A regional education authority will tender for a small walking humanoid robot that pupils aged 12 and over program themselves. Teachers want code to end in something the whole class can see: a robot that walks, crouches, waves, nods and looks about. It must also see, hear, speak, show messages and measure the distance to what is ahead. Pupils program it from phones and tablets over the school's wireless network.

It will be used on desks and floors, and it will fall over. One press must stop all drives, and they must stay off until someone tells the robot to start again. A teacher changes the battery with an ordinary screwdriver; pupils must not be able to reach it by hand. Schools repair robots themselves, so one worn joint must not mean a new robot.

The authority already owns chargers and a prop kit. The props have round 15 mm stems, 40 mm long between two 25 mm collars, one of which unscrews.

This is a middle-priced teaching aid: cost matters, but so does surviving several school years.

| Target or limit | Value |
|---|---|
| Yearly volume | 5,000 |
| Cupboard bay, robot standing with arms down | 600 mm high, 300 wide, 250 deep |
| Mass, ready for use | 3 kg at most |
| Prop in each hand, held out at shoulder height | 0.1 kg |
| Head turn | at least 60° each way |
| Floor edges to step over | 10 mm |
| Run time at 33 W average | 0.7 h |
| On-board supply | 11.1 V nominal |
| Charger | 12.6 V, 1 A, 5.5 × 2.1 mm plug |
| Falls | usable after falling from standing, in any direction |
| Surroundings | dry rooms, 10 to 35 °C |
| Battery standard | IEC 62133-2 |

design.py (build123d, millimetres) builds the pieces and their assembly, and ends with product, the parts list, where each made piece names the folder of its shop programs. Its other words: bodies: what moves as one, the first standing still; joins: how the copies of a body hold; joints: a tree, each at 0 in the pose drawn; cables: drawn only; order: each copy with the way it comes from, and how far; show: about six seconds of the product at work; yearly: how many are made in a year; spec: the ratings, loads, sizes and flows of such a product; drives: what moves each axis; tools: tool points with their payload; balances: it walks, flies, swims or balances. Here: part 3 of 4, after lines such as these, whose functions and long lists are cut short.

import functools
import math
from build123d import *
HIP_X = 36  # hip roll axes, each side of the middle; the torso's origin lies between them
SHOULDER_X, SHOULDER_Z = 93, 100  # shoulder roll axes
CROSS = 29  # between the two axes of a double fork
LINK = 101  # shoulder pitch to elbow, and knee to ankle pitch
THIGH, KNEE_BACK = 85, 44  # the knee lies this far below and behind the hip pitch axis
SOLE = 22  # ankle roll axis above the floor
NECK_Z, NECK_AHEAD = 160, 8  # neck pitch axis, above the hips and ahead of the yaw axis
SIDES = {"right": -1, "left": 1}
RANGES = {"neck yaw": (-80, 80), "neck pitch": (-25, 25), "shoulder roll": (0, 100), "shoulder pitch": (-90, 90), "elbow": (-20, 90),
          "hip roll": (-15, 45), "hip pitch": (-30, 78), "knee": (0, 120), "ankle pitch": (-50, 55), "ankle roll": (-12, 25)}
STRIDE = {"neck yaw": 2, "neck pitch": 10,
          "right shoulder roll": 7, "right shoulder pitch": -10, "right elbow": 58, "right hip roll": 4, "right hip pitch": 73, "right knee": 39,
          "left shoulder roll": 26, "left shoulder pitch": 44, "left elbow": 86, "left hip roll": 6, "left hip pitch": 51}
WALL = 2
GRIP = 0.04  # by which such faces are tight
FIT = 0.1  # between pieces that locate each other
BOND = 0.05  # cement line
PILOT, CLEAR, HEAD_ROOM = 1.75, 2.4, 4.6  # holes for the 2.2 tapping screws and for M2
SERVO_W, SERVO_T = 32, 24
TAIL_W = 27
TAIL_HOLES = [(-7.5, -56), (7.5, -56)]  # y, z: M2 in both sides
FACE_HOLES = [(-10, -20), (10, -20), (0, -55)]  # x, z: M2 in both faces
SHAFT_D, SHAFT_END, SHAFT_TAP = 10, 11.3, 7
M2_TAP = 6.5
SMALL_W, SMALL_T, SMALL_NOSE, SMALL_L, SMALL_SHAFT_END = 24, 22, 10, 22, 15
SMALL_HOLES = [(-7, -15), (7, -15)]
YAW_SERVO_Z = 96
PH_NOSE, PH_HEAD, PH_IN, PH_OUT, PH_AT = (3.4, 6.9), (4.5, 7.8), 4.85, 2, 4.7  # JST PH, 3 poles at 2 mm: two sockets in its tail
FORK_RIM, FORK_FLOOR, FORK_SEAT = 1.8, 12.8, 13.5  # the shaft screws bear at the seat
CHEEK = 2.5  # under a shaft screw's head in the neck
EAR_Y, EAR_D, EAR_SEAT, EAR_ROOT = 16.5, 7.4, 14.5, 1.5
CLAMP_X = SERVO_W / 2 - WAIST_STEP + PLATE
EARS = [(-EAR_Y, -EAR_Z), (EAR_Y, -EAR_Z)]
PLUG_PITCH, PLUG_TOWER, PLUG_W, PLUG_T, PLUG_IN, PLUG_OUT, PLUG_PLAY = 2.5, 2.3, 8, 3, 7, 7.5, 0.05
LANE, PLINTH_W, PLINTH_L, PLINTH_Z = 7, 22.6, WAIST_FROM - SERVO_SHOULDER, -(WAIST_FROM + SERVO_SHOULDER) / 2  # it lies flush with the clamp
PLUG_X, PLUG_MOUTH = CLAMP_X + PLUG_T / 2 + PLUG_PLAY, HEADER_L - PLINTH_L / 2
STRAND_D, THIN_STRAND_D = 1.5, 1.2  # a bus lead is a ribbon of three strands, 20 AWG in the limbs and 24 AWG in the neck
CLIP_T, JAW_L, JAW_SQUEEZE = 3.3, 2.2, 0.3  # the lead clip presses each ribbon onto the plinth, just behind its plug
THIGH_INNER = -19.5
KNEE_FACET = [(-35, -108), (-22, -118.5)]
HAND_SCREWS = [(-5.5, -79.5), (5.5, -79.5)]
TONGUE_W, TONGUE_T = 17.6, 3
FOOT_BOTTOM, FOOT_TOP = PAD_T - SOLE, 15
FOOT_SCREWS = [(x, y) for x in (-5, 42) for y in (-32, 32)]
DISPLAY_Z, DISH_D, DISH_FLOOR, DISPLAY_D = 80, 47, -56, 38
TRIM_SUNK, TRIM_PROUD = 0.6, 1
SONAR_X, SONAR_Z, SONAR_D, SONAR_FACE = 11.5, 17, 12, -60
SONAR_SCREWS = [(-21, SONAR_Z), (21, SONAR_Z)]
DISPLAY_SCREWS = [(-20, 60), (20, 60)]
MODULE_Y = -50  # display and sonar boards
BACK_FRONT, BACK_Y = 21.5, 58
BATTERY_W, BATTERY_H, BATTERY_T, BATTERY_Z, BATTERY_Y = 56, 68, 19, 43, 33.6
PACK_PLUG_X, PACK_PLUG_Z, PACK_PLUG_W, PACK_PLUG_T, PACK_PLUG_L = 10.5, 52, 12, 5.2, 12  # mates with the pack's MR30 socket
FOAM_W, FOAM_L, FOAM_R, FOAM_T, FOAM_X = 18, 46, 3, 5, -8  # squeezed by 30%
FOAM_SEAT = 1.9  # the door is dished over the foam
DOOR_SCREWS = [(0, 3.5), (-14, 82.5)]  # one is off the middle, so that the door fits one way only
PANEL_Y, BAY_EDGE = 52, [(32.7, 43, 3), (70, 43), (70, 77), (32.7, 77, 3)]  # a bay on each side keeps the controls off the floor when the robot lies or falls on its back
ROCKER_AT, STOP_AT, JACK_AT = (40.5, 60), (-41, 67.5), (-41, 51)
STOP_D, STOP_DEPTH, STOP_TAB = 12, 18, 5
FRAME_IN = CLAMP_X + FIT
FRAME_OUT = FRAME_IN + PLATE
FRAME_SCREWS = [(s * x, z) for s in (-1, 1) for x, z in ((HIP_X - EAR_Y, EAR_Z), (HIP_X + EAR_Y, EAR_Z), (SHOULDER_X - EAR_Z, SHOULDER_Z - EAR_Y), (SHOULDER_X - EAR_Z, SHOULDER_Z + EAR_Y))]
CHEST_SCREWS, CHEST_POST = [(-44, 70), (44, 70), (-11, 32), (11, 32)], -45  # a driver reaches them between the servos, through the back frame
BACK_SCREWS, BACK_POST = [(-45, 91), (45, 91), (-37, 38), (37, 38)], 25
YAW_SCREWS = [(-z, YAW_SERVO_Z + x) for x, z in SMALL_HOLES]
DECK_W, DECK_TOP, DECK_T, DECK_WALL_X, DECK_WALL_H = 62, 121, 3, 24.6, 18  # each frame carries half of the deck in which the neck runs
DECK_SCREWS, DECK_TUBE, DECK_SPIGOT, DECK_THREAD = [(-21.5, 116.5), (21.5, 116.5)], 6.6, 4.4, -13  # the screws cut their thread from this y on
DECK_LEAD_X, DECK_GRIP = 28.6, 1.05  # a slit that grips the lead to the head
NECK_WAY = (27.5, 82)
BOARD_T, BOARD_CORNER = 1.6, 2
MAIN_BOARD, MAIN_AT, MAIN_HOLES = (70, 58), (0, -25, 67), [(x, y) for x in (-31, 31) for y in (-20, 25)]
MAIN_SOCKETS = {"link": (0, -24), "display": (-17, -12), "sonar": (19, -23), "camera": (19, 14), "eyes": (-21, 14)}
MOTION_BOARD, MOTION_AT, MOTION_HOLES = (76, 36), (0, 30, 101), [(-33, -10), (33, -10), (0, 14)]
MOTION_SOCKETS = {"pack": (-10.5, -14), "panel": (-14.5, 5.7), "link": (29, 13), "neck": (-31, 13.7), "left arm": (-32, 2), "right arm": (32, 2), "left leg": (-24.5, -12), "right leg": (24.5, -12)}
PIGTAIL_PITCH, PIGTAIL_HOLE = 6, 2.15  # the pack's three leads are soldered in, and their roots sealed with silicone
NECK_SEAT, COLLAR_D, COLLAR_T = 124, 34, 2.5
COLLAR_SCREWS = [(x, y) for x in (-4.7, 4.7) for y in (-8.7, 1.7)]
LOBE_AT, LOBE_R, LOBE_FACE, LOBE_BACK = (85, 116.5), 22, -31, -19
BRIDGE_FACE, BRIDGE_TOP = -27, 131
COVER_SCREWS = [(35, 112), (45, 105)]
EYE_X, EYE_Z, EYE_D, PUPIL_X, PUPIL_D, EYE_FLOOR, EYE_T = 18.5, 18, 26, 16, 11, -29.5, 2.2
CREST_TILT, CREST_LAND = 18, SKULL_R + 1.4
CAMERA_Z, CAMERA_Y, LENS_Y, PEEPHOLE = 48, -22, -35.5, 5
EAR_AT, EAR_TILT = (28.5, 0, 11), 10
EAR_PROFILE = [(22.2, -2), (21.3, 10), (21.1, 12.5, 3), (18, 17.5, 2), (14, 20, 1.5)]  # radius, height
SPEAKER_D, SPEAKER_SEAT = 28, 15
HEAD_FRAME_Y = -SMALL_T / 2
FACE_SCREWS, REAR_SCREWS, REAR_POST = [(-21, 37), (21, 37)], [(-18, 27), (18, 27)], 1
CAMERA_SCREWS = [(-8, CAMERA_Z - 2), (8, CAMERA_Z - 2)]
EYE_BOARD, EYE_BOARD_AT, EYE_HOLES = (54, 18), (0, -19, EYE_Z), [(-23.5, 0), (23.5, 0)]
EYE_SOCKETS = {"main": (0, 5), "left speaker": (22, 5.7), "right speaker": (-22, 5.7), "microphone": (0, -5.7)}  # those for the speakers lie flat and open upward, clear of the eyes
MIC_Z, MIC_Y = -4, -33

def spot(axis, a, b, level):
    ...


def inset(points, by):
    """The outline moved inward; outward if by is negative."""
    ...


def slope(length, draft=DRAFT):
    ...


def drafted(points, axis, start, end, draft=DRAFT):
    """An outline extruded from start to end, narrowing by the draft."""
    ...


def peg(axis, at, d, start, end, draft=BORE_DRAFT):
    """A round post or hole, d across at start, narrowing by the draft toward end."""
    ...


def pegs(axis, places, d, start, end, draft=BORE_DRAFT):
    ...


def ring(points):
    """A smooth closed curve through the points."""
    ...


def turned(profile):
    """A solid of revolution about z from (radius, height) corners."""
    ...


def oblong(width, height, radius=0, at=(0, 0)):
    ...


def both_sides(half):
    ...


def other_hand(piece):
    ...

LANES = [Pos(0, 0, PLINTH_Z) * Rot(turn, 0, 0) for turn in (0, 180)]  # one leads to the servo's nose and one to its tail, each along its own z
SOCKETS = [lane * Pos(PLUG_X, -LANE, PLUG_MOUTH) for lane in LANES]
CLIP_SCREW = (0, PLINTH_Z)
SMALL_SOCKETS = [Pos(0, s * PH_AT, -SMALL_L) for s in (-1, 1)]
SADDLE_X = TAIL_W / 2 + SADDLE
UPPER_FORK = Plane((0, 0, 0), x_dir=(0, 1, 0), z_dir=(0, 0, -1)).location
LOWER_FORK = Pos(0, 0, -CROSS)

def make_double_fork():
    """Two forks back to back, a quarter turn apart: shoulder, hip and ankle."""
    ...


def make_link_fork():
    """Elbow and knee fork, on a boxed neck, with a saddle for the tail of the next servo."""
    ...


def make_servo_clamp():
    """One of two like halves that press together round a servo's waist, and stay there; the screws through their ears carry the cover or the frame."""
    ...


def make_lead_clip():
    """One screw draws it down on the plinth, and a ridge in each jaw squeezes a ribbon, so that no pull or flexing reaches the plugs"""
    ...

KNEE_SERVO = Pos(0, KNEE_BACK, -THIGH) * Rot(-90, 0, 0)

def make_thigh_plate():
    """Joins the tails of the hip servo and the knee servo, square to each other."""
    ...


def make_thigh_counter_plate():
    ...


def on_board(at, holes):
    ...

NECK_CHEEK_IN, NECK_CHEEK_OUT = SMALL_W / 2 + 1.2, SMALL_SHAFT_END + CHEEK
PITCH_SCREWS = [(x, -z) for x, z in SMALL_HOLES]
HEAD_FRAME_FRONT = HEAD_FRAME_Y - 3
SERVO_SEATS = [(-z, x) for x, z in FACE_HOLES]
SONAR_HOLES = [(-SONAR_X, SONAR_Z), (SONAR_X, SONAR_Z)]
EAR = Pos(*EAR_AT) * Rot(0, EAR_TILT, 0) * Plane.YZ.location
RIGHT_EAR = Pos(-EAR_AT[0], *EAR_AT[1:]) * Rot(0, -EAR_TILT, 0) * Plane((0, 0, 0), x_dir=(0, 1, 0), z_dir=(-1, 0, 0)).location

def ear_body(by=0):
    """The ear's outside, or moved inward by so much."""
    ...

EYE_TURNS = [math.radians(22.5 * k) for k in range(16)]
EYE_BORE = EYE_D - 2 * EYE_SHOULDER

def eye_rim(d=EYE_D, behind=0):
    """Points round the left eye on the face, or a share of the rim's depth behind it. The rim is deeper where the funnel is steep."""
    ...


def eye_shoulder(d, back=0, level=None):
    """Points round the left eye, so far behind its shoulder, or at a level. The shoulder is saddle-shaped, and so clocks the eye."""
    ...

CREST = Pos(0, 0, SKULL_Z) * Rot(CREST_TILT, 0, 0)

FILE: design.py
def make_ear_cap():
    top = EAR_PROFILE[-1][1]
    with BuildPart() as ear:
        add(ear_body())
        add(ear_body(WALL), mode=Mode.SUBTRACT)
        add(drafted(oblong(60, 60), "Z", 0, -8, 0), mode=Mode.SUBTRACT)
        add(turned([(SPEAKER_D / 2 - 1.6, SPEAKER_SEAT), (SPEAKER_D / 2 + FIT, SPEAKER_SEAT), (SPEAKER_D / 2 + 0.15, SPEAKER_SEAT - 1.5), (SPEAKER_D / 2 + 1.2, SPEAKER_SEAT - 1.5),
                    (SPEAKER_D / 2 + 1.3, top - 1.6), (11.5, top - 1), (0, top - 1), (0, top - 2.8), (SPEAKER_D / 2 - 1.7, top - 3.2)]))  # speaker seat
        add(turned([(0, top + 1), (0, top - 0.2), (5, top - 0.5, 20), (9, top - 1.6), (10, top - 1.6), (10.8, top + 1)]), mode=Mode.SUBTRACT)
        with PolarLocations(9.3, 12):
            add(peg("Z", (0, 0), 1.2, top - 4, top, 0), mode=Mode.SUBTRACT)  # sound holes in the groove
    return ear.part


@functools.cache
def make_left_eye_diffuser():
    """A funnel whose rim follows the face, with a shoulder behind it."""
    floor = lambda r, y: [Vector(PUPIL_X + r * math.cos(t), y, EYE_Z + r * math.sin(t)) for t in EYE_TURNS]
    rings = [floor(PUPIL_D / 2 + 0.3, EYE_FLOOR), eye_rim(EYE_D - 1.6), eye_rim(), eye_rim(behind=1), eye_shoulder(EYE_BORE), floor(PUPIL_D / 2 + 1.6, EYE_FLOOR + WALL)]
    with BuildPart() as eye:
        add(Solid.make_loft([ring(points) for points in rings], ruled=True))
        add(peg("Y", (PUPIL_X, EYE_Z), 3.2, EYE_FLOOR - 1, EYE_FLOOR + 3, 0), mode=Mode.SUBTRACT)
    return eye.part


def make_right_eye_diffuser():
    return other_hand(make_left_eye_diffuser())


def make_pupil():
    with BuildPart() as pupil:
        with BuildSketch(Plane.XZ):
            with BuildLine():
                Polyline((0, 3), (0, -WALL), (1.5, -WALL), (1.5, 0), (PUPIL_D / 2, 0), (PUPIL_D / 2 - 0.05, 1))
                RadiusArc((0, 3), (PUPIL_D / 2 - 0.05, 1), 8.5)
            make_face()
        revolve(axis=Axis.Z)
        add(peg("Z", (0, 0), 1.2, -WALL, 0, 0), mode=Mode.SUBTRACT)
    return pupil.part


# ---------------------------------------------------------------- boards, and bought electric parts

def bare_board(size, holes):
    with BuildPart() as board:
        with BuildSketch():
            RectangleRounded(*size, BOARD_CORNER)
            with Locations(*holes):
                Circle(CLEAR / 2, mode=Mode.SUBTRACT)
        extrude(amount=BOARD_T)
    return board.part


def make_main_board():
    return bare_board(MAIN_BOARD, MAIN_HOLES)


def make_motion_board():
    with BuildPart() as board:
        add(bare_board(MOTION_BOARD, MOTION_HOLES))
        with Locations(MOTION_SOCKETS["pack"]), GridLocations(PIGTAIL_PITCH, 0, 3, 1):
            Hole(PIGTAIL_HOLE / 2)
    return board.part


def make_eye_board():
    return bare_board(EYE_BOARD, EYE_HOLES)


def make_display():
    with BuildPart() as module:
        add(drafted([(-23.5, DISPLAY_SCREWS[0][1] - 3.5, 2), (23.5, DISPLAY_SCREWS[0][1] - 3.5, 2), (20, DISPLAY_Z + 20, 16), (-20, DISPLAY_Z + 20, 16)], "Y", MODULE_Y, MODULE_Y + BOARD_T, 0))
        add(peg("Y", (0, DISPLAY_Z), DISPLAY_D, MODULE_Y, DISH_FLOOR + WALL + 0.3, 0))
        add(peg("Y", (0, DISPLAY_Z), DISPLAY_D - 3.2, MODULE_Y, DISH_FLOOR + 0.3, 0))
        add(drafted(oblong(12, 4, 0, (0, DISPLAY_Z - 14)), "Y", MODULE_Y, MODULE_Y + 5, 0))  # socket
        add(pegs("Y", DISPLAY_SCREWS, CLEAR, MODULE_Y - 1, MODULE_Y + 3, 0), mode=Mode.SUBTRACT)
    return module.part


def make_sonar():
    with BuildPart() as module:
        add(drafted(oblong(48, 16, 2, (0, SONAR_Z)), "Y", MODULE_Y, MODULE_Y + BOARD_T, 0))
        add(pegs("Y", SONAR_HOLES, SONAR_D, MODULE_Y, SONAR_FACE + 1.6, 0))
        add(pegs("Y", SONAR_HOLES, SONAR_D - 2, SONAR_FACE, SONAR_FACE + 3, 0), mode=Mode.SUBTRACT)
        add(drafted(oblong(9, 4, 0, (0, SONAR_Z + 3)), "Y", MODULE_Y, MODULE_Y + 6, 0))  # socket
        add(pegs("Y", SONAR_SCREWS, CLEAR, MODULE_Y - 1, MODULE_Y + 3, 0), mode=Mode.SUBTRACT)
    return module.part


def make_camera():
    with BuildPart() as module:
        add(drafted(oblong(21, 10, 1.5, (0, CAMERA_Z - 1)), "Y", CAMERA_Y, CAMERA_Y - BOARD_T, 0))
        add(drafted(oblong(7.6, 7.6, 0.5, (0, CAMERA_Z)), "Y", CAMERA_Y, CAMERA_Y - 4, 0))
        add(peg("Y", (0, CAMERA_Z), 6.6, CAMERA_Y, CAMERA_Y - 8, 0))
        add(peg("Y", (0, CAMERA_Z), PEEPHOLE - 0.6, CAMERA_Y - 8, LENS_Y, 4))
        add(peg("Y", (0, CAMERA_Z), 2, LENS_Y - 1, LENS_Y + 0.3, 0), mode=Mode.SUBTRACT)
        add(pegs("Y", CAMERA_SCREWS, CLEAR, CAMERA_Y + 1, CAMERA_Y - 3, 0), mode=Mode.SUBTRACT)
    return module.part


def make_speaker():
    r = SPEAKER_D / 2
    with BuildPart() as speaker:
        add(turned([(0, -5), (6.75, -5), (6.75, -3.1), (11, -3.1), (r - 2.3, -1.1), (r, -1.1), (r, 0), (r - 2, 0), (5, -1.8), (0, -1)]))
    return speaker.part


def make_microphone():
    with BuildPart() as capsule:
        Cylinder(3, 2.7, align=(Align.CENTER, Align.CENTER, Align.MIN))
        fillet(capsule.edges().sort_by(Axis.Z)[-1], 0.3)
    return capsule.part


PACK_PLUG_Y = BATTERY_Y + BATTERY_T + PACK_PLUG_T / 2
PACK_PLUG = oblong(PACK_PLUG_W, PACK_PLUG_T, 1, (PACK_PLUG_X, PACK_PLUG_Y))
PACK_PINS = [(PACK_PLUG_X + 3.5 * k, PACK_PLUG_Y) for k in (1, 0, -1)]  # charge, minus, plus


def make_battery():
    """Three 18650 cells side by side, with their protection board, in shrink sleeve; the socket lies on the pack's back."""
    with BuildPart() as pack:
        add(drafted(oblong(BATTERY_W, BATTERY_T, 8, (0, BATTERY_Y + BATTERY_T / 2)), "Z", BATTERY_Z - BATTERY_H / 2, BATTERY_Z + BATTERY_H / 2, 0))
        fillet(pack.faces().filter_by(Axis.Z).edges(), 3)
        add(drafted(PACK_PLUG, "Z", PACK_PLUG_Z - PACK_PLUG_L, PACK_PLUG_Z, 0))
        add(pegs("Z", PACK_PINS, 2, PACK_PLUG_Z - 5.5, PACK_PLUG_Z, 0), mode=Mode.SUBTRACT)
    return pack.part


def make_pack_plug():
    with BuildPart() as plug:
        add(drafted(inset(PACK_PLUG, 0.1), "Z", PACK_PLUG_Z, PACK_PLUG_Z + PACK_PLUG_L, 0))
        add(pegs("Z", PACK_PINS, 2 + GRIP, PACK_PLUG_Z - 5, PACK_PLUG_Z, 0))
    return plug.part


def make_rocker_switch():
    with BuildPart() as switch:
        add([drafted(oblong(21, 15, 1), "Z", 0, 2, 0), drafted(oblong(19, 12.7), "Z", 0, -11, 0)])
        add(drafted(both_sides([(9.4, -WALL), (10.1, -WALL - 0.1), (9.4, -8)]), "Y", -3, 3, 0))  # snap wedges
        add(drafted([(-8.3, 2), (8.3, 2), (8.3, 5), (0, 2.6), (-8.3, 2.6)], "Y", -5, 5, 0))
        add([drafted(oblong(0.8, 4.8, 0, (x, 0)), "Z", -11, -17, 0) for x in (-3.5, 3.5)])
    return switch.part


def make_stop_button():
    """Its 9 mm button lies flush in the bezel."""
    r = STOP_D / 2
    with BuildPart() as button:
        add(turned([(0, -STOP_DEPTH), (r - 1, -STOP_DEPTH), (r - 1, -12), (r, -12), (r, 0), (r + 1, 0), (r + 1, 0.7), (r + 0.2, 1.5), (4.5, 1.5), (4.5, 1.8, 0.2), (0, 1.8)]))
        add([drafted(oblong(0.5, 2.2, 0, (x, 0)), "Z", -STOP_DEPTH, -STOP_DEPTH - STOP_TAB, 0) for x in (-2.5, 2.5)])
    return button.part


def make_charging_socket():
    with BuildPart() as socket:
        add(turned([(0, -13), (3.25, -13), (3.25, -8), (4, -8), (4, 0), (5, 0), (5, 2), (2.9, 2), (2.9, -7), (1, -7), (1, 0), (0, 0)]))
    return socket.part


def panel_nut(d, across):
    with BuildPart() as nut:
        with BuildSketch():
            RegularPolygon(across / 2, 6, major_radius=False)
            Circle(d / 2, mode=Mode.SUBTRACT)
        extrude(amount=2)
    return nut.part


def make_button_nut():
    return panel_nut(STOP_D, 14)


def make_socket_nut():
    return panel_nut(8, 10)



def leg_drop(side):
    """How far the knee lies below the hip roll axis, in the plane of the leg."""
    hip = math.radians(STRIDE[f"{side} hip pitch"])
    return CROSS + THIGH * math.cos(hip) + KNEE_BACK * math.sin(hip)


def splay(side):
    return math.cos(math.radians(STRIDE[f"{side} hip roll"]))


ANGLES = dict(STRIDE)
ANGLES["right ankle pitch"] = STRIDE["right knee"] - STRIDE["right hip pitch"]
LEG_HEIGHT = (leg_drop("right") + LINK * math.cos(math.radians(ANGLES["right ankle pitch"]))) * splay("right")
ANGLES["left ankle pitch"] = math.degrees(math.acos((LEG_HEIGHT / splay("left") - leg_drop("left")) / LINK))
ANGLES["left knee"] = STRIDE["left hip pitch"] + ANGLES["left ankle pitch"]
ANGLES.update({f"{side} ankle roll": STRIDE[f"{side} hip roll"] for side in SIDES})

FRAMES = {"torso": Pos(0, 0, LEG_HEIGHT + CROSS + SOLE)}
JOINTS, DRIVES, PLACES, BODIES, JOINS = [], [], {}, {"torso": []}, []
X, Y, Z = Vector(1, 0, 0), Vector(0, 1, 0), Vector(0, 0, 1)


def point(body, at):
    return list((FRAMES[body] * Pos(at)).position)


def heading(body, way, local=Location()):
    frame = FRAMES[body] * local
    return list(((frame * Pos(way)).position - frame.position).normalized())


def hinge(name, on, moves, at, axis):
    low, high = RANGES[name.removeprefix("left ").removeprefix("right ")]
    FRAMES[moves], BODIES[moves] = FRAMES[on] * Pos(at) * Location((0, 0, 0), tuple(axis), ANGLES[name]), []
    JOINTS.append({"name": name, "type": "hinge", "on": on, "moves": moves, "at": point(on, at), "axis": heading(on, axis), "range": [low - ANGLES[name], high - ANGLES[name]]})


hinge("neck yaw", "torso", "neck", (0, 0, 0), Z)
hinge("neck pitch", "neck", "head", (0, -NECK_AHEAD, NECK_Z), X)
for side, s in SIDES.items():
    hinge(f"{side} shoulder roll", "torso", f"{side} shoulder", (s * SHOULDER_X, 0, SHOULDER_Z), Y * -s)
    hinge(f"{side} shoulder pitch", f"{side} shoulder", f"{side} upper arm", (0, 0, -CROSS), -X)
    hinge(f"{side} elbow", f"{side} upper arm", f"{side} forearm", (0, 0, -LINK), -X)
    hinge(f"{side} hip roll", "torso", f"{side} hip", (s * HIP_X, 0, 0), Y * -s)
    hinge(f"{side} hip pitch", f"{side} hip", f"{side} thigh", (0, 0, -CROSS), -X)
    hinge(f"{side} knee", f"{side} thigh", f"{side} shin", (0, KNEE_BACK, -THIGH), X)
    hinge(f"{side} ankle pitch", f"{side} shin", f"{side} ankle", (0, 0, -LINK), -X)
    hinge(f"{side} ankle roll", f"{side} ankle", f"{side} foot", (0, 0, -CROSS), Y * s)


# ---------------------------------------------------------------- placing the pieces, in the order of assembly

HERE = Location()
# The limb servo's brushed 16 mm motor and four spur stages; its driver limits the current. On one foot, the hip roll takes 1.0 N m, and 1.13 with both hands loaded
MOTOR_RPM, MOTOR_TORQUE = 13500, 0.0052  # at 11.1 V; N m for each ampere, after the losses in the gears
RATIO = math.prod(wheel / pinion for pinion, wheel in ((10, 48), (10, 48), (11, 44), (12, 48)))
RATED_AMPS, PEAK_AMPS, NECK_AMPS = 0.63, 1.2, 0.35  # rated: 2.4 W in the winding

LIMB_DRIVE = {"rated": round(RATED_AMPS * MOTOR_TORQUE * RATIO, 1), "peak": round(PEAK_AMPS * MOTOR_TORQUE * RATIO, 1), "speed": round(MOTOR_RPM * 6 / RATIO)}
NECK_DRIVE = {"rated": 0.17, "peak": 0.5, "speed": 360}


def copy_of(piece, body, local=HERE):
    PLACES.setdefault(piece, []).append(FRAMES[body] * local)
    BODIES[body].append(f"{piece}-{len(PLACES[piece])}")
    return BODIES[body][-1]


def put(steps, piece, body, local=HERE, way=None, travel=40):
    """Adds a copy to a body, and the step that brings it in from way, in the body's coordinates."""
    name = copy_of(piece, body, local)
    steps.append({"put": [name], **({"from": heading(body, way), "travel": travel} if way else {})})
    return name


def put_group(steps, name, group, way, travel=40):
    steps += [{"group": name, "steps": group}, {"put": [f"@{name}"], "from": way, "travel": travel}]


def put_screws(steps, piece, body, axis, places, level, sign, local=HERE, travel=14):
    """Screws whose heads bear at a level along an axis, driven from the side that sign gives."""
    way = spot(axis, 0, 0, sign)
    names = [copy_of(piece, body, local * Plane(spot(axis, *at, level), z_dir=way).location) for at in places]
    steps.append({"put": names, "from": heading(body, way, local), "travel": travel})


def cement(steps, piece, onto, body, local, way, travel=15):
    name = put(steps, piece, body, local, way, travel)
    JOINS.append([name, onto, "glue"])
    return name


def servo(steps, joint, body, local, fork_body, fork, way=None, sockets=SOCKETS):
    """A limb servo with its plugs and the clip over their leads; its shaft belongs to the body that carries the fork."""
    unit = [copy_of("Servo case", body, local), copy_of("Servo shaft", fork_body, fork)]
    steps.append({"put": unit, **({"from": way, "travel": 40} if way else {})})
    DRIVES.append({"joint": joint, "by": unit, **LIMB_DRIVE})
    for place in sockets:
        name = copy_of("Bus plug", body, local * place)
        steps.append({"put": [name], "from": heading(body, Z, local * place), "travel": PLUG_IN + 1})
        JOINS.append([name, unit[0], "snap"])
    steps.append({"put": [copy_of("Lead clip", body, local)], "from": heading(body, X, local), "travel": 12})
    put_screws(steps, "Servo screw", body, "X", [CLIP_SCREW], CLAMP_X + CLIP_T, 1, local)


def pivot_screws(steps, body, fork, seat=FORK_SEAT):
    for sign in (-1, 1):
        put_screws(steps, "Shaft screw", body, "X", [(0, 0)], sign * seat, sign, fork)


def tail_screws(steps, body, local, signs=(-1, 1)):
    for sign in signs:
        put_screws(steps, "Servo screw", body, "X", TAIL_HOLES, sign * SADDLE_X, sign, local)


def clamps(steps, body, local):
    halves = []
    for half in (HERE, Rot(0, 0, 180)):
        halves.append(copy_of("Servo clamp", body, local * half))
        steps.append({"put": halves[-1:], "from": heading(body, X, local * half), "travel": 25})
    JOINS.append([*halves, "press"])


def limb_cover(steps, side, piece, body, servos):
    for local in servos:
        clamps(steps, body, local)
    name = put(steps, f"{side.title()} {piece}", body, HERE, X * SIDES[side], 60)
    for local in servos:
        put_screws(steps, "Clamp screw", body, "X", EARS, -EAR_SEAT, -1, local, 40)
    return name


def outward(side):
    """Turns a part that serves both sides so that its +x faces outward."""
    return Rot(0, 0, 90 - 90 * SIDES[side])


def roll_servo(steps, side, joint, cross, local):
    servo(steps, f"{side} {joint}", "torso", local, cross, UPPER_FORK, heading(cross, Z))
    pivot_screws(steps, cross, UPPER_FORK)
    clamps(steps, "torso", local)


def shoulder_servo(side):
    return Plane((SIDES[side] * SHOULDER_X, 0, SHOULDER_Z), x_dir=Y, z_dir=X * SIDES[side]).location


def hip_servo(side):
    return Plane((SIDES[side] * HIP_X, 0, 0), x_dir=Y, z_dir=-Z).location


def build_arm(side):
    shoulder, upper, fore, turn, elbow = f"{side} shoulder", f"{side} upper arm", f"{side} forearm", outward(side), Pos(0, 0, -LINK)
    arm, forearm = [], []
    servo(arm, f"{side} shoulder pitch", upper, turn, shoulder, LOWER_FORK)
    put(arm, "Link fork", upper, elbow, -Z, 20)
    tail_screws(arm, upper, turn)
    servo(forearm, f"{side} elbow", fore, turn, upper, elbow, sockets=SOCKETS[:1])
    put(forearm, "Wrist bracket", fore, turn, -Z, 20)
    tail_screws(forearm, fore, turn)
    put(forearm, "Wrist trim", fore, turn, -Z, 20)
    put(forearm, "Hand half", fore, turn, Y * SIDES[side], 30)
    put(forearm, "Hand lid", fore, turn, Y * -SIDES[side], 30)
    put_screws(forearm, "Shell screw", fore, "Y", HAND_SCREWS, -TONGUE_T / 2 - 1.5, -1, turn, 25)
    put_group(arm, fore, forearm, heading(upper, -Z))
    pivot_screws(arm, upper, elbow)
    put(arm, "Double fork", shoulder, HERE, Z)
    pivot_screws(arm, shoulder, LOWER_FORK)
    limb_cover(arm, side, "upper arm cover", upper, [turn])
    limb_cover(arm, side, "forearm cover", fore, [turn])
    roll_servo(arm, side, "shoulder roll", shoulder, shoulder_servo(side))
    return arm


def foot_servo(side):
    return Plane((0, 0, 0), x_dir=Y, z_dir=X * -SIDES[side]).location


def build_foot(side):
    s, ankle, foot, steps, quarter = SIDES[side], f"{side} ankle", f"{side} foot", [], Rot(0, 0, 90)
    servo(steps, f"{side} ankle roll", foot, foot_servo(side), ankle, quarter * LOWER_FORK, sockets=SOCKETS[1:])
    put(steps, "Double fork", ankle, quarter, Z)
    pivot_screws(steps, ankle, quarter * LOWER_FORK)
    sole = put(steps, f"{side.title()} sole plate", foot, HERE, -Z, 20)
    put_screws(steps, "Servo screw", foot, "Z", [(s * x, y) for x, y in SERVO_SEATS], -SERVO_T / 2 - 3, -1, travel=20)
    shell = put(steps, f"{side.title()} foot shell", foot, HERE, Z, 70)
    put_screws(steps, "Shell screw", foot, "Z", [(s * x, y) for x, y in FOOT_SCREWS], -WALL, -1, travel=35)
    cement(steps, f"{side.title()} toe stripe", shell, foot, HERE, Z - Y * 0.3, 30)
    cement(steps, "Sole pad", sole, foot, Pos(0, 0, -SOLE) if s > 0 else Pos(0, 0, FOOT_BOTTOM) * Rot(0, 180, 0), -Z)  # self-adhesive
    return steps


def knee_servo(side):
    return KNEE_SERVO * outward(side)


def shin_servo(side):
    return Pos(0, 0, -LINK) * Rot(180, 0, 0) * outward(side)


def kneecap(side):
    """On the facet at the thigh cover's lower end, which leans by its draft."""
    s, (y0, z0), (y1, z1) = SIDES[side], *KNEE_FACET
    square = Vector(0, z1 - z0, y0 - y1).normalized()
    along = (X * s - square * slope(1)).normalized()
    normal = (square + X * s * slope(1)).normalized()
    return Plane(Vector(s * THIGH_INNER, (y0 + y1) / 2 + 0.7, (z0 + z1) / 2 - 0.6), x_dir=along, z_dir=normal).location


def build_leg(side):
    hip, thigh, shin, ankle, turn, knee = f"{side} hip", f"{side} thigh", f"{side} shin", f"{side} ankle", outward(side), Rot(180, 0, 0)
    leg, lower, ankle_fork = [], [], Rot(0, 0, 90) * UPPER_FORK
    servo(leg, f"{side} hip pitch", thigh, turn, hip, LOWER_FORK)
    put(leg, "Thigh plate", thigh, HERE, X, 15)
    tail_screws(leg, thigh, HERE, (1,))
    servo(leg, f"{side} knee", thigh, knee_servo(side), shin, knee, heading(thigh, -X))
    tail_screws(leg, thigh, KNEE_SERVO, (1,))
    put(leg, "Thigh counter plate", thigh, HERE, -X, 15)
    for local in (HERE, KNEE_SERVO):
        tail_screws(leg, thigh, local, (-1,))
    servo(lower, f"{side} ankle pitch", shin, shin_servo(side), ankle, ankle_fork)
    put(lower, "Link fork", shin, knee, Z, 20)
    tail_screws(lower, shin, shin_servo(side))
    put_group(lower, f"{side} foot", build_foot(side), heading(ankle, -Z))
    pivot_screws(lower, ankle, ankle_fork)
    put_group(leg, shin, lower, heading(shin, -Z))
    pivot_screws(leg, shin, knee)
    put(leg, "Double fork", hip, HERE, Z)
    pivot_screws(leg, hip, LOWER_FORK)
    limb_cover(leg, side, "shin cover", shin, [shin_servo(side)])
    cover_name = limb_cover(leg, side, "thigh cover", thigh, [turn, knee_servo(side)])
    cement(leg, "Knee trim", cover_name, thigh, kneecap(side), -Y - Z)
    roll_servo(leg, side, "hip roll", hip, hip_servo(side))
    return leg


def facing(x, y, z, way):
    """A board or ring whose own z points forward (-1) or back (1), with its own y upward."""
    return Plane((x, y, z), x_dir=X * -way, z_dir=Y * way).location


def shoulder_covers(steps, way):
    for side, s in SIDES.items():
        hand = "Left" if s * way < 0 else "Right"
        name = put(steps, f"{hand} shoulder cover", "torso", Rot(0, 0, 90 + 90 * way), Y * way)
        put_screws(steps, "Short screw", "torso", "Y", [(s * x, z) for x, z in COVER_SCREWS], -way * BRIDGE_FACE, way)
        cement(steps, "Shoulder ring", name, "torso", facing(s * LOBE_AT[0], -way * (LOBE_FACE + TRIM_SUNK - BOND), LOBE_AT[1], way), Y * way)


def neck_servo(joint, body, local, fork_body, fork, plugs):
    """The steps that plug a neck servo in, and the name of its shaft."""
    unit = [copy_of("Neck servo case", body, local), copy_of("Neck servo shaft", fork_body, fork)]
    names = [copy_of("Neck plug", body, local * socket) for socket in SMALL_SOCKETS[:plugs]]
    DRIVES.append({"joint": joint, "by": unit, **NECK_DRIVE})
    JOINS.extend([name, unit[0], "press"] for name in names)
    return [{"put": unit}, {"put": names, "from": heading(body, -Z, local), "travel": 8}], unit[1]


def build_chest():
    steps = []
    chest = put(steps, "Chest shell", "torso")
    for piece in ("Left wing", "Right wing", "Chest tab"):
        cement(steps, piece, chest, "torso", HERE, -Y)
    cement(steps, "Display window", chest, "torso", facing(0, DISH_FLOOR, DISPLAY_Z, -1), -Y)  # on a ring of adhesive tape
    for piece, holes in (("Display", DISPLAY_SCREWS), ("Sonar", SONAR_SCREWS)):
        put(steps, piece, "torso", HERE, Y)
        put_screws(steps, "Short screw", "torso", "Y", holes, MODULE_Y + BOARD_T, 1)
    return steps


def build_torso():
    steps, back = [], []
    put(steps, "Front frame", "torso")
    yaw = Plane((0, 0, YAW_SERVO_Z), x_dir=Z, z_dir=-X).location
    neck, shaft = neck_servo("neck yaw", "torso", yaw, "neck", yaw, 2)
    JOINS.append([put(neck, "Neck collar", "neck", HERE, Z, 10), shaft, "press"])
    put_group(steps, "neck yaw servo", neck, list(Y))
    put_screws(steps, "Neck screw", "torso", "Y", YAW_SCREWS, -FRAME_OUT, -1)
    for side in SIDES:
        put_group(steps, f"{side} leg", build_leg(side), list(Y), 220)
        put_group(steps, f"{side} arm", build_arm(side), list(Y), 220)
    put(steps, "Back frame", "torso", HERE, Y)
    put_screws(steps, "Frame screw", "torso", "Y", FRAME_SCREWS + DECK_SCREWS, FRAME_OUT, 1, travel=45)
    put_screws(steps, "Neck screw", "torso", "Y", YAW_SCREWS, FRAME_OUT, 1)
    for way in (-1, 1):
        shoulder_covers(steps, way)
    put(steps, "Main board", "torso", facing(*MAIN_AT, -1), -Y)
    put_screws(steps, "Short screw", "torso", "Y", on_board(MAIN_AT, MAIN_HOLES), MAIN_AT[1] - BOARD_T, -1)
    put_group(steps, "chest", build_chest(), list(-Y), 50)
    put_screws(steps, "Shell screw", "torso", "Y", CHEST_SCREWS, CHEST_POST + WALL, 1, travel=80)
    put(steps, "Motion board", "torso", facing(*MOTION_AT, 1), Y)
    put_screws(steps, "Short screw", "torso", "Y", on_board(MOTION_AT, MOTION_HOLES), MOTION_AT[1] + BOARD_T, 1)
    shell, panel = put(back, "Back shell", "torso"), lambda at, y=PANEL_Y: facing(at[0], y, at[1], 1)
    JOINS.append([put(back, "Rocker switch", "torso", panel(ROCKER_AT) * Rot(0, 0, 90), Y, 25), shell, "snap"])
    put(back, "Stop button", "torso", panel(STOP_AT), Y, 32)
    put(back, "Button nut", "torso", panel(STOP_AT, PANEL_Y - WALL - 2) * Rot(0, 0, 90), -Y, 30)
    put(back, "Charging socket", "torso", panel(JACK_AT), Y, 20)
    put(back, "Socket nut", "torso", panel(JACK_AT, PANEL_Y - WALL - 2), -Y, 20)
    put_group(steps, "back", back, list(Y), 50)
    put_screws(steps, "Short screw", "torso", "Y", BACK_SCREWS, BACK_POST + WALL, 1, travel=35)
    return steps


def build_head(steps):
    put(steps, "Neck fork", "neck", HERE, Z, 20)
    put_screws(steps, "Shell screw", "neck", "Z", COLLAR_SCREWS, NECK_SEAT + CHEEK, 1, travel=50)
    inside, face, fork = [], [], Pos(0, -NECK_AHEAD, NECK_Z)
    frame = put(inside, "Head frame", "head")
    put_group(inside, "neck pitch servo", neck_servo("neck pitch", "head", Rot(180, 0, 0), "neck", fork, 1)[0], heading("head", Y))
    put_screws(inside, "Servo screw", "head", "Y", PITCH_SCREWS, HEAD_FRAME_FRONT, -1)
    cement(inside, "Microphone", frame, "head", facing(0, MIC_Y, MIC_Z, -1), -Y)
    put(inside, "Eye board", "head", facing(*EYE_BOARD_AT, -1), -Y)
    put_screws(inside, "Short screw", "head", "Y", on_board(EYE_BOARD_AT, EYE_HOLES), EYE_BOARD_AT[1] - BOARD_T, -1)
    put(inside, "Camera", "head", HERE, -Y)
    put_screws(inside, "Short screw", "head", "Y", CAMERA_SCREWS, CAMERA_Y - BOARD_T, -1)
    put_group(steps, "head frame", inside, list(Z))
    pivot_screws(steps, "neck", fork, NECK_CHEEK_OUT)
    shell = put(face, "Face shell", "head")
    for side, s in SIDES.items():
        eye = cement(face, f"{side.title()} eye diffuser", shell, "head", HERE, -Y, 20)
        cement(face, "Pupil", eye, "head", facing(s * PUPIL_X, EYE_FLOOR, EYE_Z, -1), -Y, 20)
    cement(face, "Crest", shell, "head", CREST, Z - Y * slope(1, CREST_TILT), 30)
    for side, place in zip(SIDES, (RIGHT_EAR, EAR)):
        ear = []
        cap = put(ear, "Ear cap", "head", place)
        cement(ear, "Speaker", cap, "head", place * Pos(0, 0, SPEAKER_SEAT), X * -SIDES[side] + Z * slope(1, EAR_TILT), 25)
        put_group(face, f"{side} ear", ear, heading("head", Y), 50)
        JOINS.append([cap, shell, "glue"])
    put_group(steps, "face", face, heading("head", -Y), 70)
    put_screws(steps, "Shell screw", "head", "Y", FACE_SCREWS, HEAD_FRAME_Y, 1)
    put(steps, "Rear head shell", "head", HERE, Y, 50)
    put_screws(steps, "Shell screw", "head", "Y", REAR_SCREWS, REAR_POST + WALL, 1, travel=50)


def build_battery(steps):
    pack, door = put(steps, "Battery", "torso", HERE, Y), []
    JOINS.append([put(steps, "Pack plug", "torso", HERE, Z, 7), pack, "press"])  # its sprung contacts grip
    plate = put(door, "Battery door", "torso")
    cement(door, "Battery pad", plate, "torso", facing(FOAM_X, BACK_Y - FOAM_SEAT, BATTERY_Z, -1), -Y)
    put_group(steps, "door", door, list(Y), 20)
    put_screws(steps, "Short screw", "torso", "Y", DOOR_SCREWS, BACK_Y + WALL, 1)


ORDER = build_torso()
build_head(ORDER)
build_battery(ORDER)


# ---------------------------------------------------------------- leads

TORSO, NECK, HEAD = "torso", "neck", "head"
BLACK_LEAD, RED_LEAD, YELLOW_LEAD = "black rubber", "red rubber", "yellow rubber"


def course(stops, s):
    """Place and direction at each (body, x, y, z) stop, given for the left side. A lead halves the angle between the runs that meet at a stop."""
    spots = [Vector(point(body, (s * x, y, z))) for body, x, y, z, *_ in stops]
    runs = [(b - a).normalized() for a, b in zip(spots, spots[1:])]
    return spots, [(before + after).normalized() for before, after in zip(runs[:1] + runs, runs + runs[-1:])]


def lead(d, stops, s=1, finish=BLACK_LEAD):
    return {"d": d, "finish": finish, "through": [[stop[0], list(at), list(way)] for stop, at, way in zip(stops, *course(stops, s))]}


def ribbon(d, stops, across, s=1, finishes=(BLACK_LEAD,) * 3):
    """Strands side by side, which start along across. They lie flat on the side of a limb, and on the back of torso and foot, unless a stop ends in the direction of their width."""
    across, strands = Vector(heading(stops[0][0], across)), [[] for _ in finishes]
    for (body, _, _, _, *width), at, way in zip(stops, *course(stops, s)):
        flat = way.cross(Vector(heading(body, width[0]))).cross(way) * 3 if width else Vector(heading(body, Y if body == TORSO or "foot" in body else X)).cross(way)
        across = (across - way * across.dot(way) + flat * math.copysign(3, flat.dot(across)) * flat.length ** 2).normalized()
        for k, strand in enumerate(strands):
            strand.append([body, list(at + across * d * (k - (len(strands) - 1) / 2)), list(way)])
    return [{"d": d, "finish": finish, "through": strand} for finish, strand in zip(finishes, strands)]


def pair(d, stops, across, s=1, finishes=(RED_LEAD, BLACK_LEAD)):
    """Plus and minus side by side."""
    return [lead(d, [(body, *(Vector(at) + across * (k - 0.5) * d)) for body, *at in stops], s, finish) for k, finish in enumerate(finishes)]


LEAD_D, PACK_LEAD_D, PANEL_LEAD_D = 1.4, 2.4, 1.2
NANO_FIT_H, PH_H, GH_H, SH_H = 16, 8, 7.3, 6.3  # sockets with their plugs on


def socket(body, board_at, way, place, high):
    """The stop at the top of a plug on a board."""
    return (body, *(facing(*board_at, way) * Pos(*place, BOARD_T + high)).position)


def on_motion(name, high=PH_H, along=0):
    x, y = MOTION_SOCKETS[name]
    return socket(TORSO, MOTION_AT, 1, (x + along, y), high)


def on_main(name, high=GH_H):
    return socket(TORSO, MAIN_AT, -1, MAIN_SOCKETS[name], high)


def on_eyes(name, high, up=0):
    x, y = EYE_SOCKETS[name]
    return socket(HEAD, EYE_BOARD_AT, -1, (x, y + up), high)


def lane(s, body, local, end):
    """The stops of a lead from its plug, under the clip's jaw and out, at a servo's nose (0) or tail (1). Left and right servos are alike, so their lanes are not mirror images."""
    low, jaw = CLAMP_X + (STRAND_D - JAW_SQUEEZE) / 2, PLINTH_L / 2 - 0.6
    spots = [(local * LANES[end] * Pos(x, -LANE, z)).position for x, z in ((PLUG_X, PLUG_MOUTH + PLUG_OUT), (low, jaw), (low + 0.7, jaw + 3.5))]
    return [(body, s * at.X, at.Y, at.Z, Plane(local).y_dir) for at in spots]


def bus_leads(side):
    """Each limb is one chain that passes the outer side of every joint, from clip to clip. A bow beside the joint, under a cover or in the foot holds the slack for its range.
    At elbow and knee the ribbon stands on edge, so that the joint bends it the flat way."""
    s, t, turn = SIDES[side], TORSO, outward(side)
    shoulder, upper, fore, hip, thigh, shin, ankle, foot = (f"{side} {link}" for link in ("shoulder", "upper arm", "forearm", "hip", "thigh", "shin", "ankle", "foot"))
    out, into, off = functools.partial(lane, s), lambda *at: lane(s, *at)[::-1], s * LANE
    runs = [
        (Z, [on_motion("left arm", NANO_FIT_H), (t, 32.8, 51, 103), (t, 38, 54, 102.7), (t, 43.5, 50, 102), (t, 48.5, 38, 98.5),
             *([(t, 51, 29, 95.3), (t, 50.8, 22.7, 98.5), (t, 51.7, 21.2, 104.7, Z)] if s > 0 else [(t, 50.5, 28, 94.5), (t, 52.3, 21.7, 93)]), *into(t, shoulder_servo(side), 1)]),
        (Z, [*out(t, shoulder_servo(side), 0), (t, 91, 20.3, SHOULDER_Z - off * 0.7), (shoulder, 9, 20.5, -2 - off / 2), (shoulder, 20.5, 15.5, -9),
             (shoulder, 24.5, 5, -20), (upper, 20.5, -off * 0.7, -3), *into(upper, turn, 0)]),
        (Y, [*out(upper, turn, 1), (upper, 19.5, off * 0.7, -48), (upper, 20.5, -off * 0.3, -60), (upper, 20.5, -off * 1.4, -72, X), (upper, 20.5, off * 0.7, -87, X), (fore, 20.5, -off * 0.7, 0, X), *into(fore, turn, 0)]),
        (Z, [on_motion("left leg", NANO_FIT_H), (t, 25.3, 50.7, 89), (t, 30.5, 54, 88), (t, 35.5, 49.5, 85.5), (t, 35.5, 39, 81), (t, 34, 28, 77), (t, 34 + off / 3, 23, 65), (t, HIP_X + off, 21.5, 45),
             *into(t, hip_servo(side), 1)]),
        (X, [*out(t, hip_servo(side), 0), (t, HIP_X - off * 0.9, 19.7, 3), (hip, 10 - off / 2, 19.3, -5), (hip, 21.5, 15, -10), (hip, 25.5, 5, -20), (thigh, 20.5, -off * 0.7, -3), *into(thigh, turn, 0)]),
        (Y, [*out(thigh, turn, 1), (thigh, 20, off * 0.7 - 1, -49), (thigh, 21, -4, -61), (thigh, 20.5, -7, -THIGH - off + 9), (thigh, 19.5, -2, -THIGH - off + 1), *into(thigh, knee_servo(side), 1)]),
        (Z, [*out(thigh, knee_servo(side), 0), (thigh, 20, 43, off * 0.8 - THIGH), (shin, 20.5, 10, -6, X), (shin, 19.5, 13.5, -18, X), (shin, 20.5, 4, -30, X), (shin, 20, -off * 0.4, -42), (shin, 19.5, -off, -56),
             *into(shin, shin_servo(side), 1)]),
        (Y, [*out(shin, shin_servo(side), 0), (shin, 23.5, off * 0.7, -99), (ankle, 33, 8, -5), (foot, 27, 19, 21), (foot, 22.5, 25.3, 13 - off / 4), (foot, 27, 29.3, 1.5 - off), (foot, 36.5, 29, -off),
             (foot, 40.2, 25.6, -off), (foot, 39.9, 20.9, -off), *into(foot, foot_servo(side), 1)]),
    ]
    return [strand for across, stops in runs for strand in ribbon(STRAND_D, stops, across, s)]


def yaw_plug(way):
    """A quarter turn out of the yaw servo's rear plug (1), downward, or out of its front plug (-1), upward."""
    x = SMALL_L + PH_OUT
    r = DECK_LEAD_X - x
    return [(TORSO, x + r * math.sin(a), way * PH_AT, YAW_SERVO_Z - way * r * (1 - math.cos(a)), Y) for a in map(math.radians, (0, 30, 60, 90))]


def pack_lead(pole, finish):
    """From its pad on the motion board to the pack's plug; pole 0 is charge, 1 minus and 2 plus."""
    start, (x, y) = on_motion("pack", 0, (pole - 1) * PIGTAIL_PITCH), PACK_PINS[pole]
    stops = [start, (TORSO, start[1], 42, start[3]), (TORSO, (start[1] + x) / 2, 51.5, 83), (TORSO, x, y - 0.9, 73), (TORSO, x, y, PACK_PLUG_Z + PACK_PLUG_L)]
    return lead(PACK_LEAD_D, stops, finish=finish)


# Supply:
#   11.1 V pack -> its plug -> 16 AWG leads -> motion board J1 -> 20 A blade fuse -> MOSFET Q3, which the rocker switches (J2).
#   Charging socket (12.6 V, 1 A) -> J2 -> MOSFETs Q5 and Q6, which open above 13.3 V, on wrong polarity and on back flow -> 1.5 A resettable fuse -> J1 -> the charge port of the pack's protection board.
#   Servo rail, 11.1 V, 2 A walking and 20 A with every servo at its limit: through MOSFET Q1. The stop button (J2) opens it, and it stays open until the controller is told to start again,
#   whatever a servo that is turned by hand feeds into it.
#     J3 and J4: the arms, three servos each, 3.6 A at most, fused 2 A; J5 and J6: the legs, five each, 6 A at most, fused 4 A; their plugs and leads bear 8 A at both ends. J7: the neck, two, 0.7 A, fused 1.1 A, on 2 A plugs.
#     Each servo has its own H-bridge with a current limit and a thermal cut-out, a potentiometer, and no brake.
#   5 V, 1.5 A: converter on the motion board -> J8 -> main board J1, with the serial link. 3.3 V: a regulator on each of the three boards.
#   Main board: J2 display (8 poles), J3 sonar (4), J4 camera (5), J5 eye board (6). The eye board lights the eyes, and passes on both speakers (J2, J3) and the microphone (J4).
BOTH_BLACK, PACK_COLOURS = (BLACK_LEAD, BLACK_LEAD), (YELLOW_LEAD, BLACK_LEAD, RED_LEAD)
SPEAKER_WAY = [on_eyes("left speaker", 1.5, 5), (HEAD, 22.5, -21.8, 30.7), (HEAD, 25.3, -19.3, 32), (HEAD, 28, -16.5, 28.5), (HEAD, 29, -14, 22), (HEAD, 33, -5, 15), (HEAD, 38.5, -2, 12)]
CABLES = [
    *bus_leads("right"), *bus_leads("left"),
    # neck chain; what the neck's turn needs lies in a loop in the back of the head
    *ribbon(THIN_STRAND_D, [on_motion("neck"), (TORSO, 30.5, 43.5, 113.7), (TORSO, 27.5, 45.5, 108), (TORSO, 27.3, 42, 99), (TORSO, 29.5, 41, 90), (TORSO, 29, 37.5, 83, X), (TORSO, 27.5, 30, 81.5, X),
                            (TORSO, NECK_WAY[0], FRAME_IN, NECK_WAY[1], X), (TORSO, 28, 8.5, 83.5, X), *reversed(yaw_plug(1))], X),
    *ribbon(THIN_STRAND_D, [*yaw_plug(-1), *[(TORSO, DECK_LEAD_X, -PH_AT, DECK_TOP + z, Y) for z in (-8, -2, 1, 3)],
                            (TORSO, 27, -2.5, 130, Y), (NECK, 19, 9, 137), (HEAD, 9, 20, -8), (HEAD, 14, 28, 4), (HEAD, 11, 31, 17), (HEAD, 9, 24, 25), (HEAD, 8, 13, 29), (HEAD, 3, 6, 29.5, Y), (HEAD, 0, PH_AT, SMALL_L + PH_OUT, Y)], Y),
    # from the main board to eye board, camera, motion board, display and sonar; the last two are long enough to lift the chest off
    *pair(LEAD_D, [on_main("eyes"), (TORSO, -20.5, -38, 82), (TORSO, -18, -40, 89), (TORSO, -11, -31, 106), (TORSO, -11, -24, 123), (TORSO, -15, -10, 130), (NECK, -12.8, 8, 134), (HEAD, -5, 20, -9),
                   (HEAD, -11, 29, 4), (HEAD, -9, 33, 19), (HEAD, -7, 27, 35), (HEAD, -6, 15, 39), (HEAD, -4, 3, 35), (HEAD, -2, -10, 34), (HEAD, -1, -22, 34.5), (HEAD, 0, -31, 34), (HEAD, 0, -35, 28.5),
                   (HEAD, 0, -32, 23.7), on_eyes("main", GH_H)], X, finishes=BOTH_BLACK),
    lead(LEAD_D, [on_main("camera"), (TORSO, 18.5, -38, 82), (TORSO, 16, -40, 89), (TORSO, 10, -31, 106), (TORSO, 10, -24, 123), (TORSO, 14, -10, 129), (NECK, 13, 11, 134), (HEAD, 3, 24, -6),
                  (HEAD, 1, 33, 7), (HEAD, 0, 36, 23), (HEAD, 3, 28, 39), (HEAD, 5, 15, 42), (HEAD, 5, 2, 36), (HEAD, 3, -11, 34.5), (HEAD, 2, -19, 37), (HEAD, 2, CAMERA_Y - 0.5, 43)]),
    *pair(LEAD_D, [on_main("link", PH_H), (TORSO, 0, -38.5, 42), (TORSO, 0, -41, 36), (TORSO, 0, -35, 27), (TORSO, 0, -19, 22.5), (TORSO, 0, 0, 22), (TORSO, 0, 15, 23), (TORSO, 0, 22.5, 31), (TORSO, -3, 22.9, 60),
                   (TORSO, -14, 23, 73), (TORSO, -17.3, 29, 80.8), (TORSO, -17.5, 39, 83), (TORSO, -18, 44, 94), (TORSO, -23, 47.5, 107), (TORSO, -28, 44, 113), on_motion("link")], X, finishes=BOTH_BLACK),
    lead(LEAD_D, [(TORSO, 0, MODULE_Y + 5, DISPLAY_Z - 14), (TORSO, 7, -41, 71), (TORSO, 8, -42, 84), (TORSO, -3, -43, 90), (TORSO, -12, -43, 79), (TORSO, -16, -42, 63), (TORSO, -17, -38.5, 56), on_main("display")]),
    lead(LEAD_D, [(TORSO, 0, MODULE_Y + 6, SONAR_Z + 3), (TORSO, -5, -39, 15), (TORSO, 0, -35, 5), (TORSO, 13, -35, 7), (TORSO, 20, -39, 22), (TORSO, 19.5, -42, 36), (TORSO, 19, -38.5, 43), on_main("sonar")]),
    # speakers and microphone
    *pair(0.9, SPEAKER_WAY, X), *pair(0.9, SPEAKER_WAY, X, -1),
    *pair(0.8, [(HEAD, 0, MIC_Y, MIC_Z), (HEAD, 0, -29.5, MIC_Z + 0.7), (HEAD, 0, -28, MIC_Z + 5), (HEAD, 0, -32, 8), (HEAD, 0, -30.5, 11.7), on_eyes("microphone", SH_H)], X),
    # the pack's own three leads, out of its sleeve to its socket, and on from its plug
    *[lead(PACK_LEAD_D, [(TORSO, x, BATTERY_Y + BATTERY_T, 18), (TORSO, x, y - 0.5, 25), (TORSO, x, y, PACK_PLUG_Z - PACK_PLUG_L)], finish=colour) for (x, y), colour in zip(PACK_PINS, PACK_COLOURS)],
    *[pack_lead(pole, colour) for pole, colour in enumerate(PACK_COLOURS)],
    # rocker, stop button and charging socket share one plug; their leads let the back shell stand 60 mm off while it is plugged in
    *ribbon(PANEL_LEAD_D, [(TORSO, ROCKER_AT[0], PANEL_Y - 17, ROCKER_AT[1]), (TORSO, 41.5, 30, 62), (TORSO, 42, 27.5, 69), (TORSO, 41, 32, 77), (TORSO, 39.5, 42, 83), (TORSO, 37.5, 49.5, 92), (TORSO, 30, 53.5, 96),
                           (TORSO, 15, 54.5, 94), (TORSO, 3, 54.5, 97), (TORSO, 1.5, 53.5, 104), (TORSO, 8, 51, 107), (TORSO, 13.5, 45.5, 107), on_motion("panel")], Z, finishes=BOTH_BLACK),
    *ribbon(PANEL_LEAD_D, [(TORSO, STOP_AT[0], PANEL_Y - STOP_DEPTH - STOP_TAB + 1, STOP_AT[1] + 1), (TORSO, -41, 30, 74), (TORSO, -40.5, 34.5, 79.5), (TORSO, -39.5, 43, 84), (TORSO, -37.5, 50.5, 92), (TORSO, -30, 54, 95),
                           (TORSO, -17, 53, 94), (TORSO, -13, 51, 103), (TORSO, -3, 48.5, 109), (TORSO, 6, 47, 108), (TORSO, 10, 43.5, 107), on_motion("panel", along=4)], X, finishes=BOTH_BLACK),
    *ribbon(PANEL_LEAD_D, [(TORSO, JACK_AT[0], PANEL_Y - 13, JACK_AT[1]), (TORSO, -42, 33, 52), (TORSO, -46, 28, 59), (TORSO, -47, 28, 72), (TORSO, -41, 37, 83), (TORSO, -37, 44, 92), (TORSO, -30, 49.5, 96.5),
                           (TORSO, -15, 49, 98), (TORSO, 0, 49, 100), (TORSO, 12, 49, 102), (TORSO, 18, 45, 105.7), on_motion("panel", along=-4)], X, finishes=(BLACK_LEAD, RED_LEAD)),
]


# ---------------------------------------------------------------- the product

WHITE, RED, GREY = "#f1f1ef plastic", "#c8141e plastic", "#55585c plastic"
MADE = {
    ("PA6-GF30", "#74787c plastic"): ["Double fork", "Link fork"],
    ("PA6-GF30", GREY): ["Servo clamp", "Lead clip", "Thigh plate", "Thigh counter plate", "Wrist bracket", "Front frame", "Back frame", "Neck fork", "Head frame"],
    ("acetal (POM)", GREY): ["Neck collar"],
    ("ABS", WHITE): ["Chest shell", "Back shell", "Battery door", "Face shell", "Rear head shell", "Crest", "Hand half", "Hand lid",
                     *[f"{side.title()} {piece}" for side in SIDES for piece in ("shoulder cover", "upper arm cover", "forearm cover", "thigh cover", "shin cover", "foot shell", "sole plate")]],
    ("ABS", RED): ["Ear cap", "Left wing", "Right wing", "Chest tab", "Shoulder ring", "Wrist trim", "Knee trim", "Left toe stripe", "Right toe stripe"],
    ("PC", "#c4c8ce plastic"): ["Left eye diffuser", "Right eye diffuser"],
    ("ABS", "black plastic"): ["Pupil"],
    ("PC", "clear"): ["Display window"],
    ("rubber", "grey rubber"): ["Sole pad"],
    ("foam", "black rubber"): ["Battery pad"],
    ("FR4", "green"): ["Main board", "Motion board", "Eye board"],
}
LIMB_SERVO = "bus servo 11.1 V, 2.3 N m at its 1.2 A limit, 37 rpm, 369:1 metal gears, two ball bearings, through shaft with two horns, position feedback, thermal cut-out, two Nano-Fit headers"
NECK_SERVO = "small bus servo 11.1 V, 0.5 N m, 60 rpm, metal gears, through shaft, position feedback"


def tapped(axis, places, d, pitch, face, depth, sides=(-1, 1)):
    """Tapped holes that go in from both sides, or from one."""
    return [{"male": False, "d": d, "pitch": pitch, "from": list(spot(axis, *at, s * face)), "to": list(spot(axis, *at, s * (face - depth)))} for at in places for s in sides]


def panel_thread(male, d, pitch, start, end):
    return [{"male": male, "d": d, "pitch": pitch, "from": [0, 0, start], "to": [0, 0, end]}]


BOUGHT = {
    "Servo case": {"bought": LIMB_SERVO, "material": "PA6-GF30", "finish": "#3d4044 plastic", "grams": 53,
                   "threads": tapped("X", TAIL_HOLES, 2, 0.4, TAIL_W / 2, M2_TAP) + tapped("Y", FACE_HOLES, 2, 0.4, SERVO_T / 2, M2_TAP) + tapped("X", [CLIP_SCREW], 2, 0.4, CLAMP_X, M2_TAP, (1,))},
    "Servo shaft": {"bought": LIMB_SERVO, "material": "steel C45", "finish": "steel", "grams": 12, "threads": tapped("X", [(0, 0)], 3, 0.5, SHAFT_END, SHAFT_TAP)},
    "Neck servo case": {"bought": NECK_SERVO, "material": "PA6-GF30", "finish": "#3d4044 plastic", "grams": 22, "threads": tapped("Y", SMALL_HOLES, 2, 0.4, SMALL_T / 2, M2_TAP)},
    "Neck servo shaft": {"bought": NECK_SERVO, "material": "aluminium 7075-T6", "finish": "aluminium", "grams": 4, "threads": tapped("X", [(0, 0)], 3, 0.5, SMALL_SHAFT_END, SHAFT_TAP)},
    "Bus plug": {"bought": "keyed and latching 3-pole plug, Molex Nano-Fit, 2.5 mm pitch, 8 A, on its 20 AWG lead", "material": "PA6", "finish": "black plastic", "grams": 0.6},
    "Neck plug": {"bought": "keyed 3-pole plug, JST PH, 2 mm pitch, 2 A, on its 24 AWG lead", "material": "PA6", "finish": "white plastic", "grams": 0.2},
    "Shaft screw": {"bought": "ISO7045 M3x8 with locking patch"},
    "Servo screw": {"bought": "ISO7045 M2x8 with locking patch"},
    "Neck screw": {"bought": "ISO7045 M2x14 with locking patch"},
    "Short screw": {"bought": "TAPPING 2.2x6.5"},
    "Shell screw": {"bought": "TAPPING 2.2x9.5"},
    "Clamp screw": {"bought": "TAPPING 2.2x35"},
    "Frame screw": {"bought": "TAPPING 2.2x40"},
    "Display": {"bought": "round 1.4 inch colour LCD module, SPI, 3.3 V 0.2 W", "material": "glass", "finish": "#0a2250 plastic", "grams": 12},
    "Sonar": {"bought": "ultrasonic range module, two 12 mm transducers, 40 kHz, 3.3 V", "material": "FR4", "finish": "black", "grams": 7},
    "Camera": {"bought": "2 megapixel camera module with a 70 degree cone lens, USB, Motion JPEG, 5 V 0.5 W", "material": "FR4", "finish": "black", "grams": 2},
    "Speaker": {"bought": "mylar speaker 28 mm, 8 ohm, 1 W", "material": "zinc steel", "finish": "black", "grams": 5.5},
    "Microphone": {"bought": "6 mm electret microphone on a lead, 2 V", "material": "aluminium", "finish": "black", "grams": 0.25},
    "Battery": {"bought": "lithium-ion battery pack 3S 11.1 V 3000 mAh, 15 A, 25 A for 10 s, with protection board, thermistor and charge port", "material": "lithium cells in PVC sleeve", "finish": "blue plastic", "grams": 160},
    "Pack plug": {"bought": "keyed 3-pole plug MR30, 15 A, 30 A at peaks, on its leads", "material": "PA6", "finish": "yellow plastic", "grams": 1.5},
    "Rocker switch": {"bought": "snap-in power rocker, 12 V DC 6 A, cut-out 19.2 x 13", "material": "PA6", "finish": "black plastic", "grams": 4},
    "Stop button": {"bought": "panel push button 12 mm, latching, flush, 2 A", "material": "PA6", "finish": "black plastic", "grams": 4, "threads": panel_thread(True, STOP_D, 0.75, -12, 0)},
    "Button nut": {"bought": "panel nut M12 x 0.75", "material": "brass", "finish": "nickel", "grams": 1, "threads": panel_thread(False, STOP_D, 0.75, 0, 2)},
    "Charging socket": {"bought": "JACK 5.5x2.1", "finish": "black plastic"},
    "Socket nut": {"bought": "panel nut M8 x 1", "material": "brass", "finish": "nickel", "grams": 0.6, "threads": panel_thread(False, 8, 1, 0, 2)},
}


def move(seconds, **targets):
    names = {key.replace("_", " "): angle for key, angle in targets.items()}
    return {"move": {name: angle - ANGLES[name] for name, angle in names.items()}, "seconds": seconds}


def leg(side, hips, sole, heel=0):
    stride = Vector(point(f"{side} foot", (0, 0, 0))) - Vector(point(f"{side} hip", (0, 0, 0)))
    left, back, drop = stride.X + sole[0] - hips[0], stride.Y + hips[1] - sole[1], hips[2] - sole[2] - stride.Z
    down, thigh = math.hypot(left, drop) - 2 * CROSS, math.hypot(THIGH, KNEE_BACK)
    reach, lean, roll = math.hypot(down, back), math.atan2(back, down), math.degrees(math.atan2(SIDES[side] * left, drop))
    hip = math.degrees(math.acos((thigh ** 2 + reach ** 2 - LINK ** 2) / (2 * thigh * reach)) - lean + math.atan2(KNEE_BACK, THIGH))
    ankle = math.degrees(math.acos((LINK ** 2 + reach ** 2 - thigh ** 2) / (2 * LINK * reach)) + lean)
    return {f"{side}_hip_pitch": hip, f"{side}_knee": hip + ankle, f"{side}_ankle_pitch": ankle - heel, f"{side}_hip_roll": roll, f"{side}_ankle_roll": roll}

def walk(seconds, hips, right=(0, 0, 0), left=(0, 0, 0), heel=0, **targets):
    return move(seconds, **leg("right", hips, right), **leg("left", hips, left, heel), **targets)


STRIDE_L = point("left foot", (0, 0, 0))[1] - point("right foot", (0, 0, 0))[1]
STEP_L, STEP_LIFT, STEP_IN, TOE_OFF = 50, 16, -20, 24
OVER_RIGHT, OVER_LEFT, WALK_UP = -55, 42, 34  # of the hips: on one foot, the centre of mass lies about 20 inside the sole's edge
LEFT_DOWN, RIGHT_DOWN = (STEP_IN, STRIDE_L + STEP_L, 0), (0, STEP_L, 0)
SHOW = [
    {"light": True, "seconds": 0.2},
    walk(0.5, (-22, 28, 12), right_shoulder_roll=25, right_shoulder_pitch=30, right_elbow=40, left_shoulder_roll=15, left_shoulder_pitch=55, left_elbow=50),
    walk(0.6, (-44, 52, 11), right_shoulder_roll=45, right_shoulder_pitch=55, left_shoulder_roll=10, left_shoulder_pitch=65, left_elbow=30),
    walk(0.6, (OVER_RIGHT, 82, 23), left=(-8, 25, 23), heel=TOE_OFF),
    walk(0.4, (OVER_RIGHT, 105, WALK_UP), left=(-12, 50, 38), heel=TOE_OFF),
    walk(0.6, (OVER_RIGHT, 120, WALK_UP), left=(STEP_IN, STRIDE_L, STEP_LIFT), right_shoulder_pitch=15, right_elbow=60, left_shoulder_pitch=15, left_elbow=60, neck_yaw=-20),
    walk(0.3, (OVER_RIGHT, 130, WALK_UP), left=(STEP_IN, STRIDE_L + STEP_L, STEP_LIFT), right_shoulder_pitch=25, left_shoulder_pitch=5),
    walk(0.3, (OVER_RIGHT, 130, WALK_UP), left=LEFT_DOWN),
    walk(0.9, (OVER_LEFT, STRIDE_L, WALK_UP), left=LEFT_DOWN, right_shoulder_roll=10, left_shoulder_roll=45, neck_yaw=20),
    walk(0.3, (OVER_LEFT, STRIDE_L, WALK_UP), (0, 0, STEP_LIFT), LEFT_DOWN),
    walk(0.3, (OVER_LEFT, STRIDE_L, WALK_UP), (0, STEP_L, STEP_LIFT), LEFT_DOWN, right_shoulder_pitch=15, left_shoulder_pitch=15),
    walk(0.3, (OVER_LEFT, STRIDE_L, WALK_UP), RIGHT_DOWN, LEFT_DOWN),
    walk(0.7, ((OVER_RIGHT + OVER_LEFT) / 2, STRIDE_L, WALK_UP), RIGHT_DOWN, LEFT_DOWN, right_shoulder_roll=85, right_shoulder_pitch=30, right_elbow=10, left_shoulder_roll=20, neck_yaw=-60, neck_pitch=-15),
    move(0.6, right_elbow=85, left_shoulder_roll=85, neck_yaw=0, neck_pitch=20),
    move(0.6, right_elbow=10, left_elbow=5, neck_yaw=55, neck_pitch=-10),
]


def copies(name, piece):
    return [place * piece for place in PLACES[name]]


if __name__ == "__main__":
    assembly = Compound(children=[
        *copies("Double fork", make_double_fork()),  # Double fork
        *copies("Link fork", make_link_fork()),  # Link fork
        *copies("Servo clamp", make_servo_clamp()),  # Servo clamp
        *copies("Lead clip", make_lead_clip()),  # Lead clip
        *copies("Thigh plate", make_thigh_plate()),  # Thigh plate
        *copies("Thigh counter plate", make_thigh_counter_plate()),  # Thigh counter plate
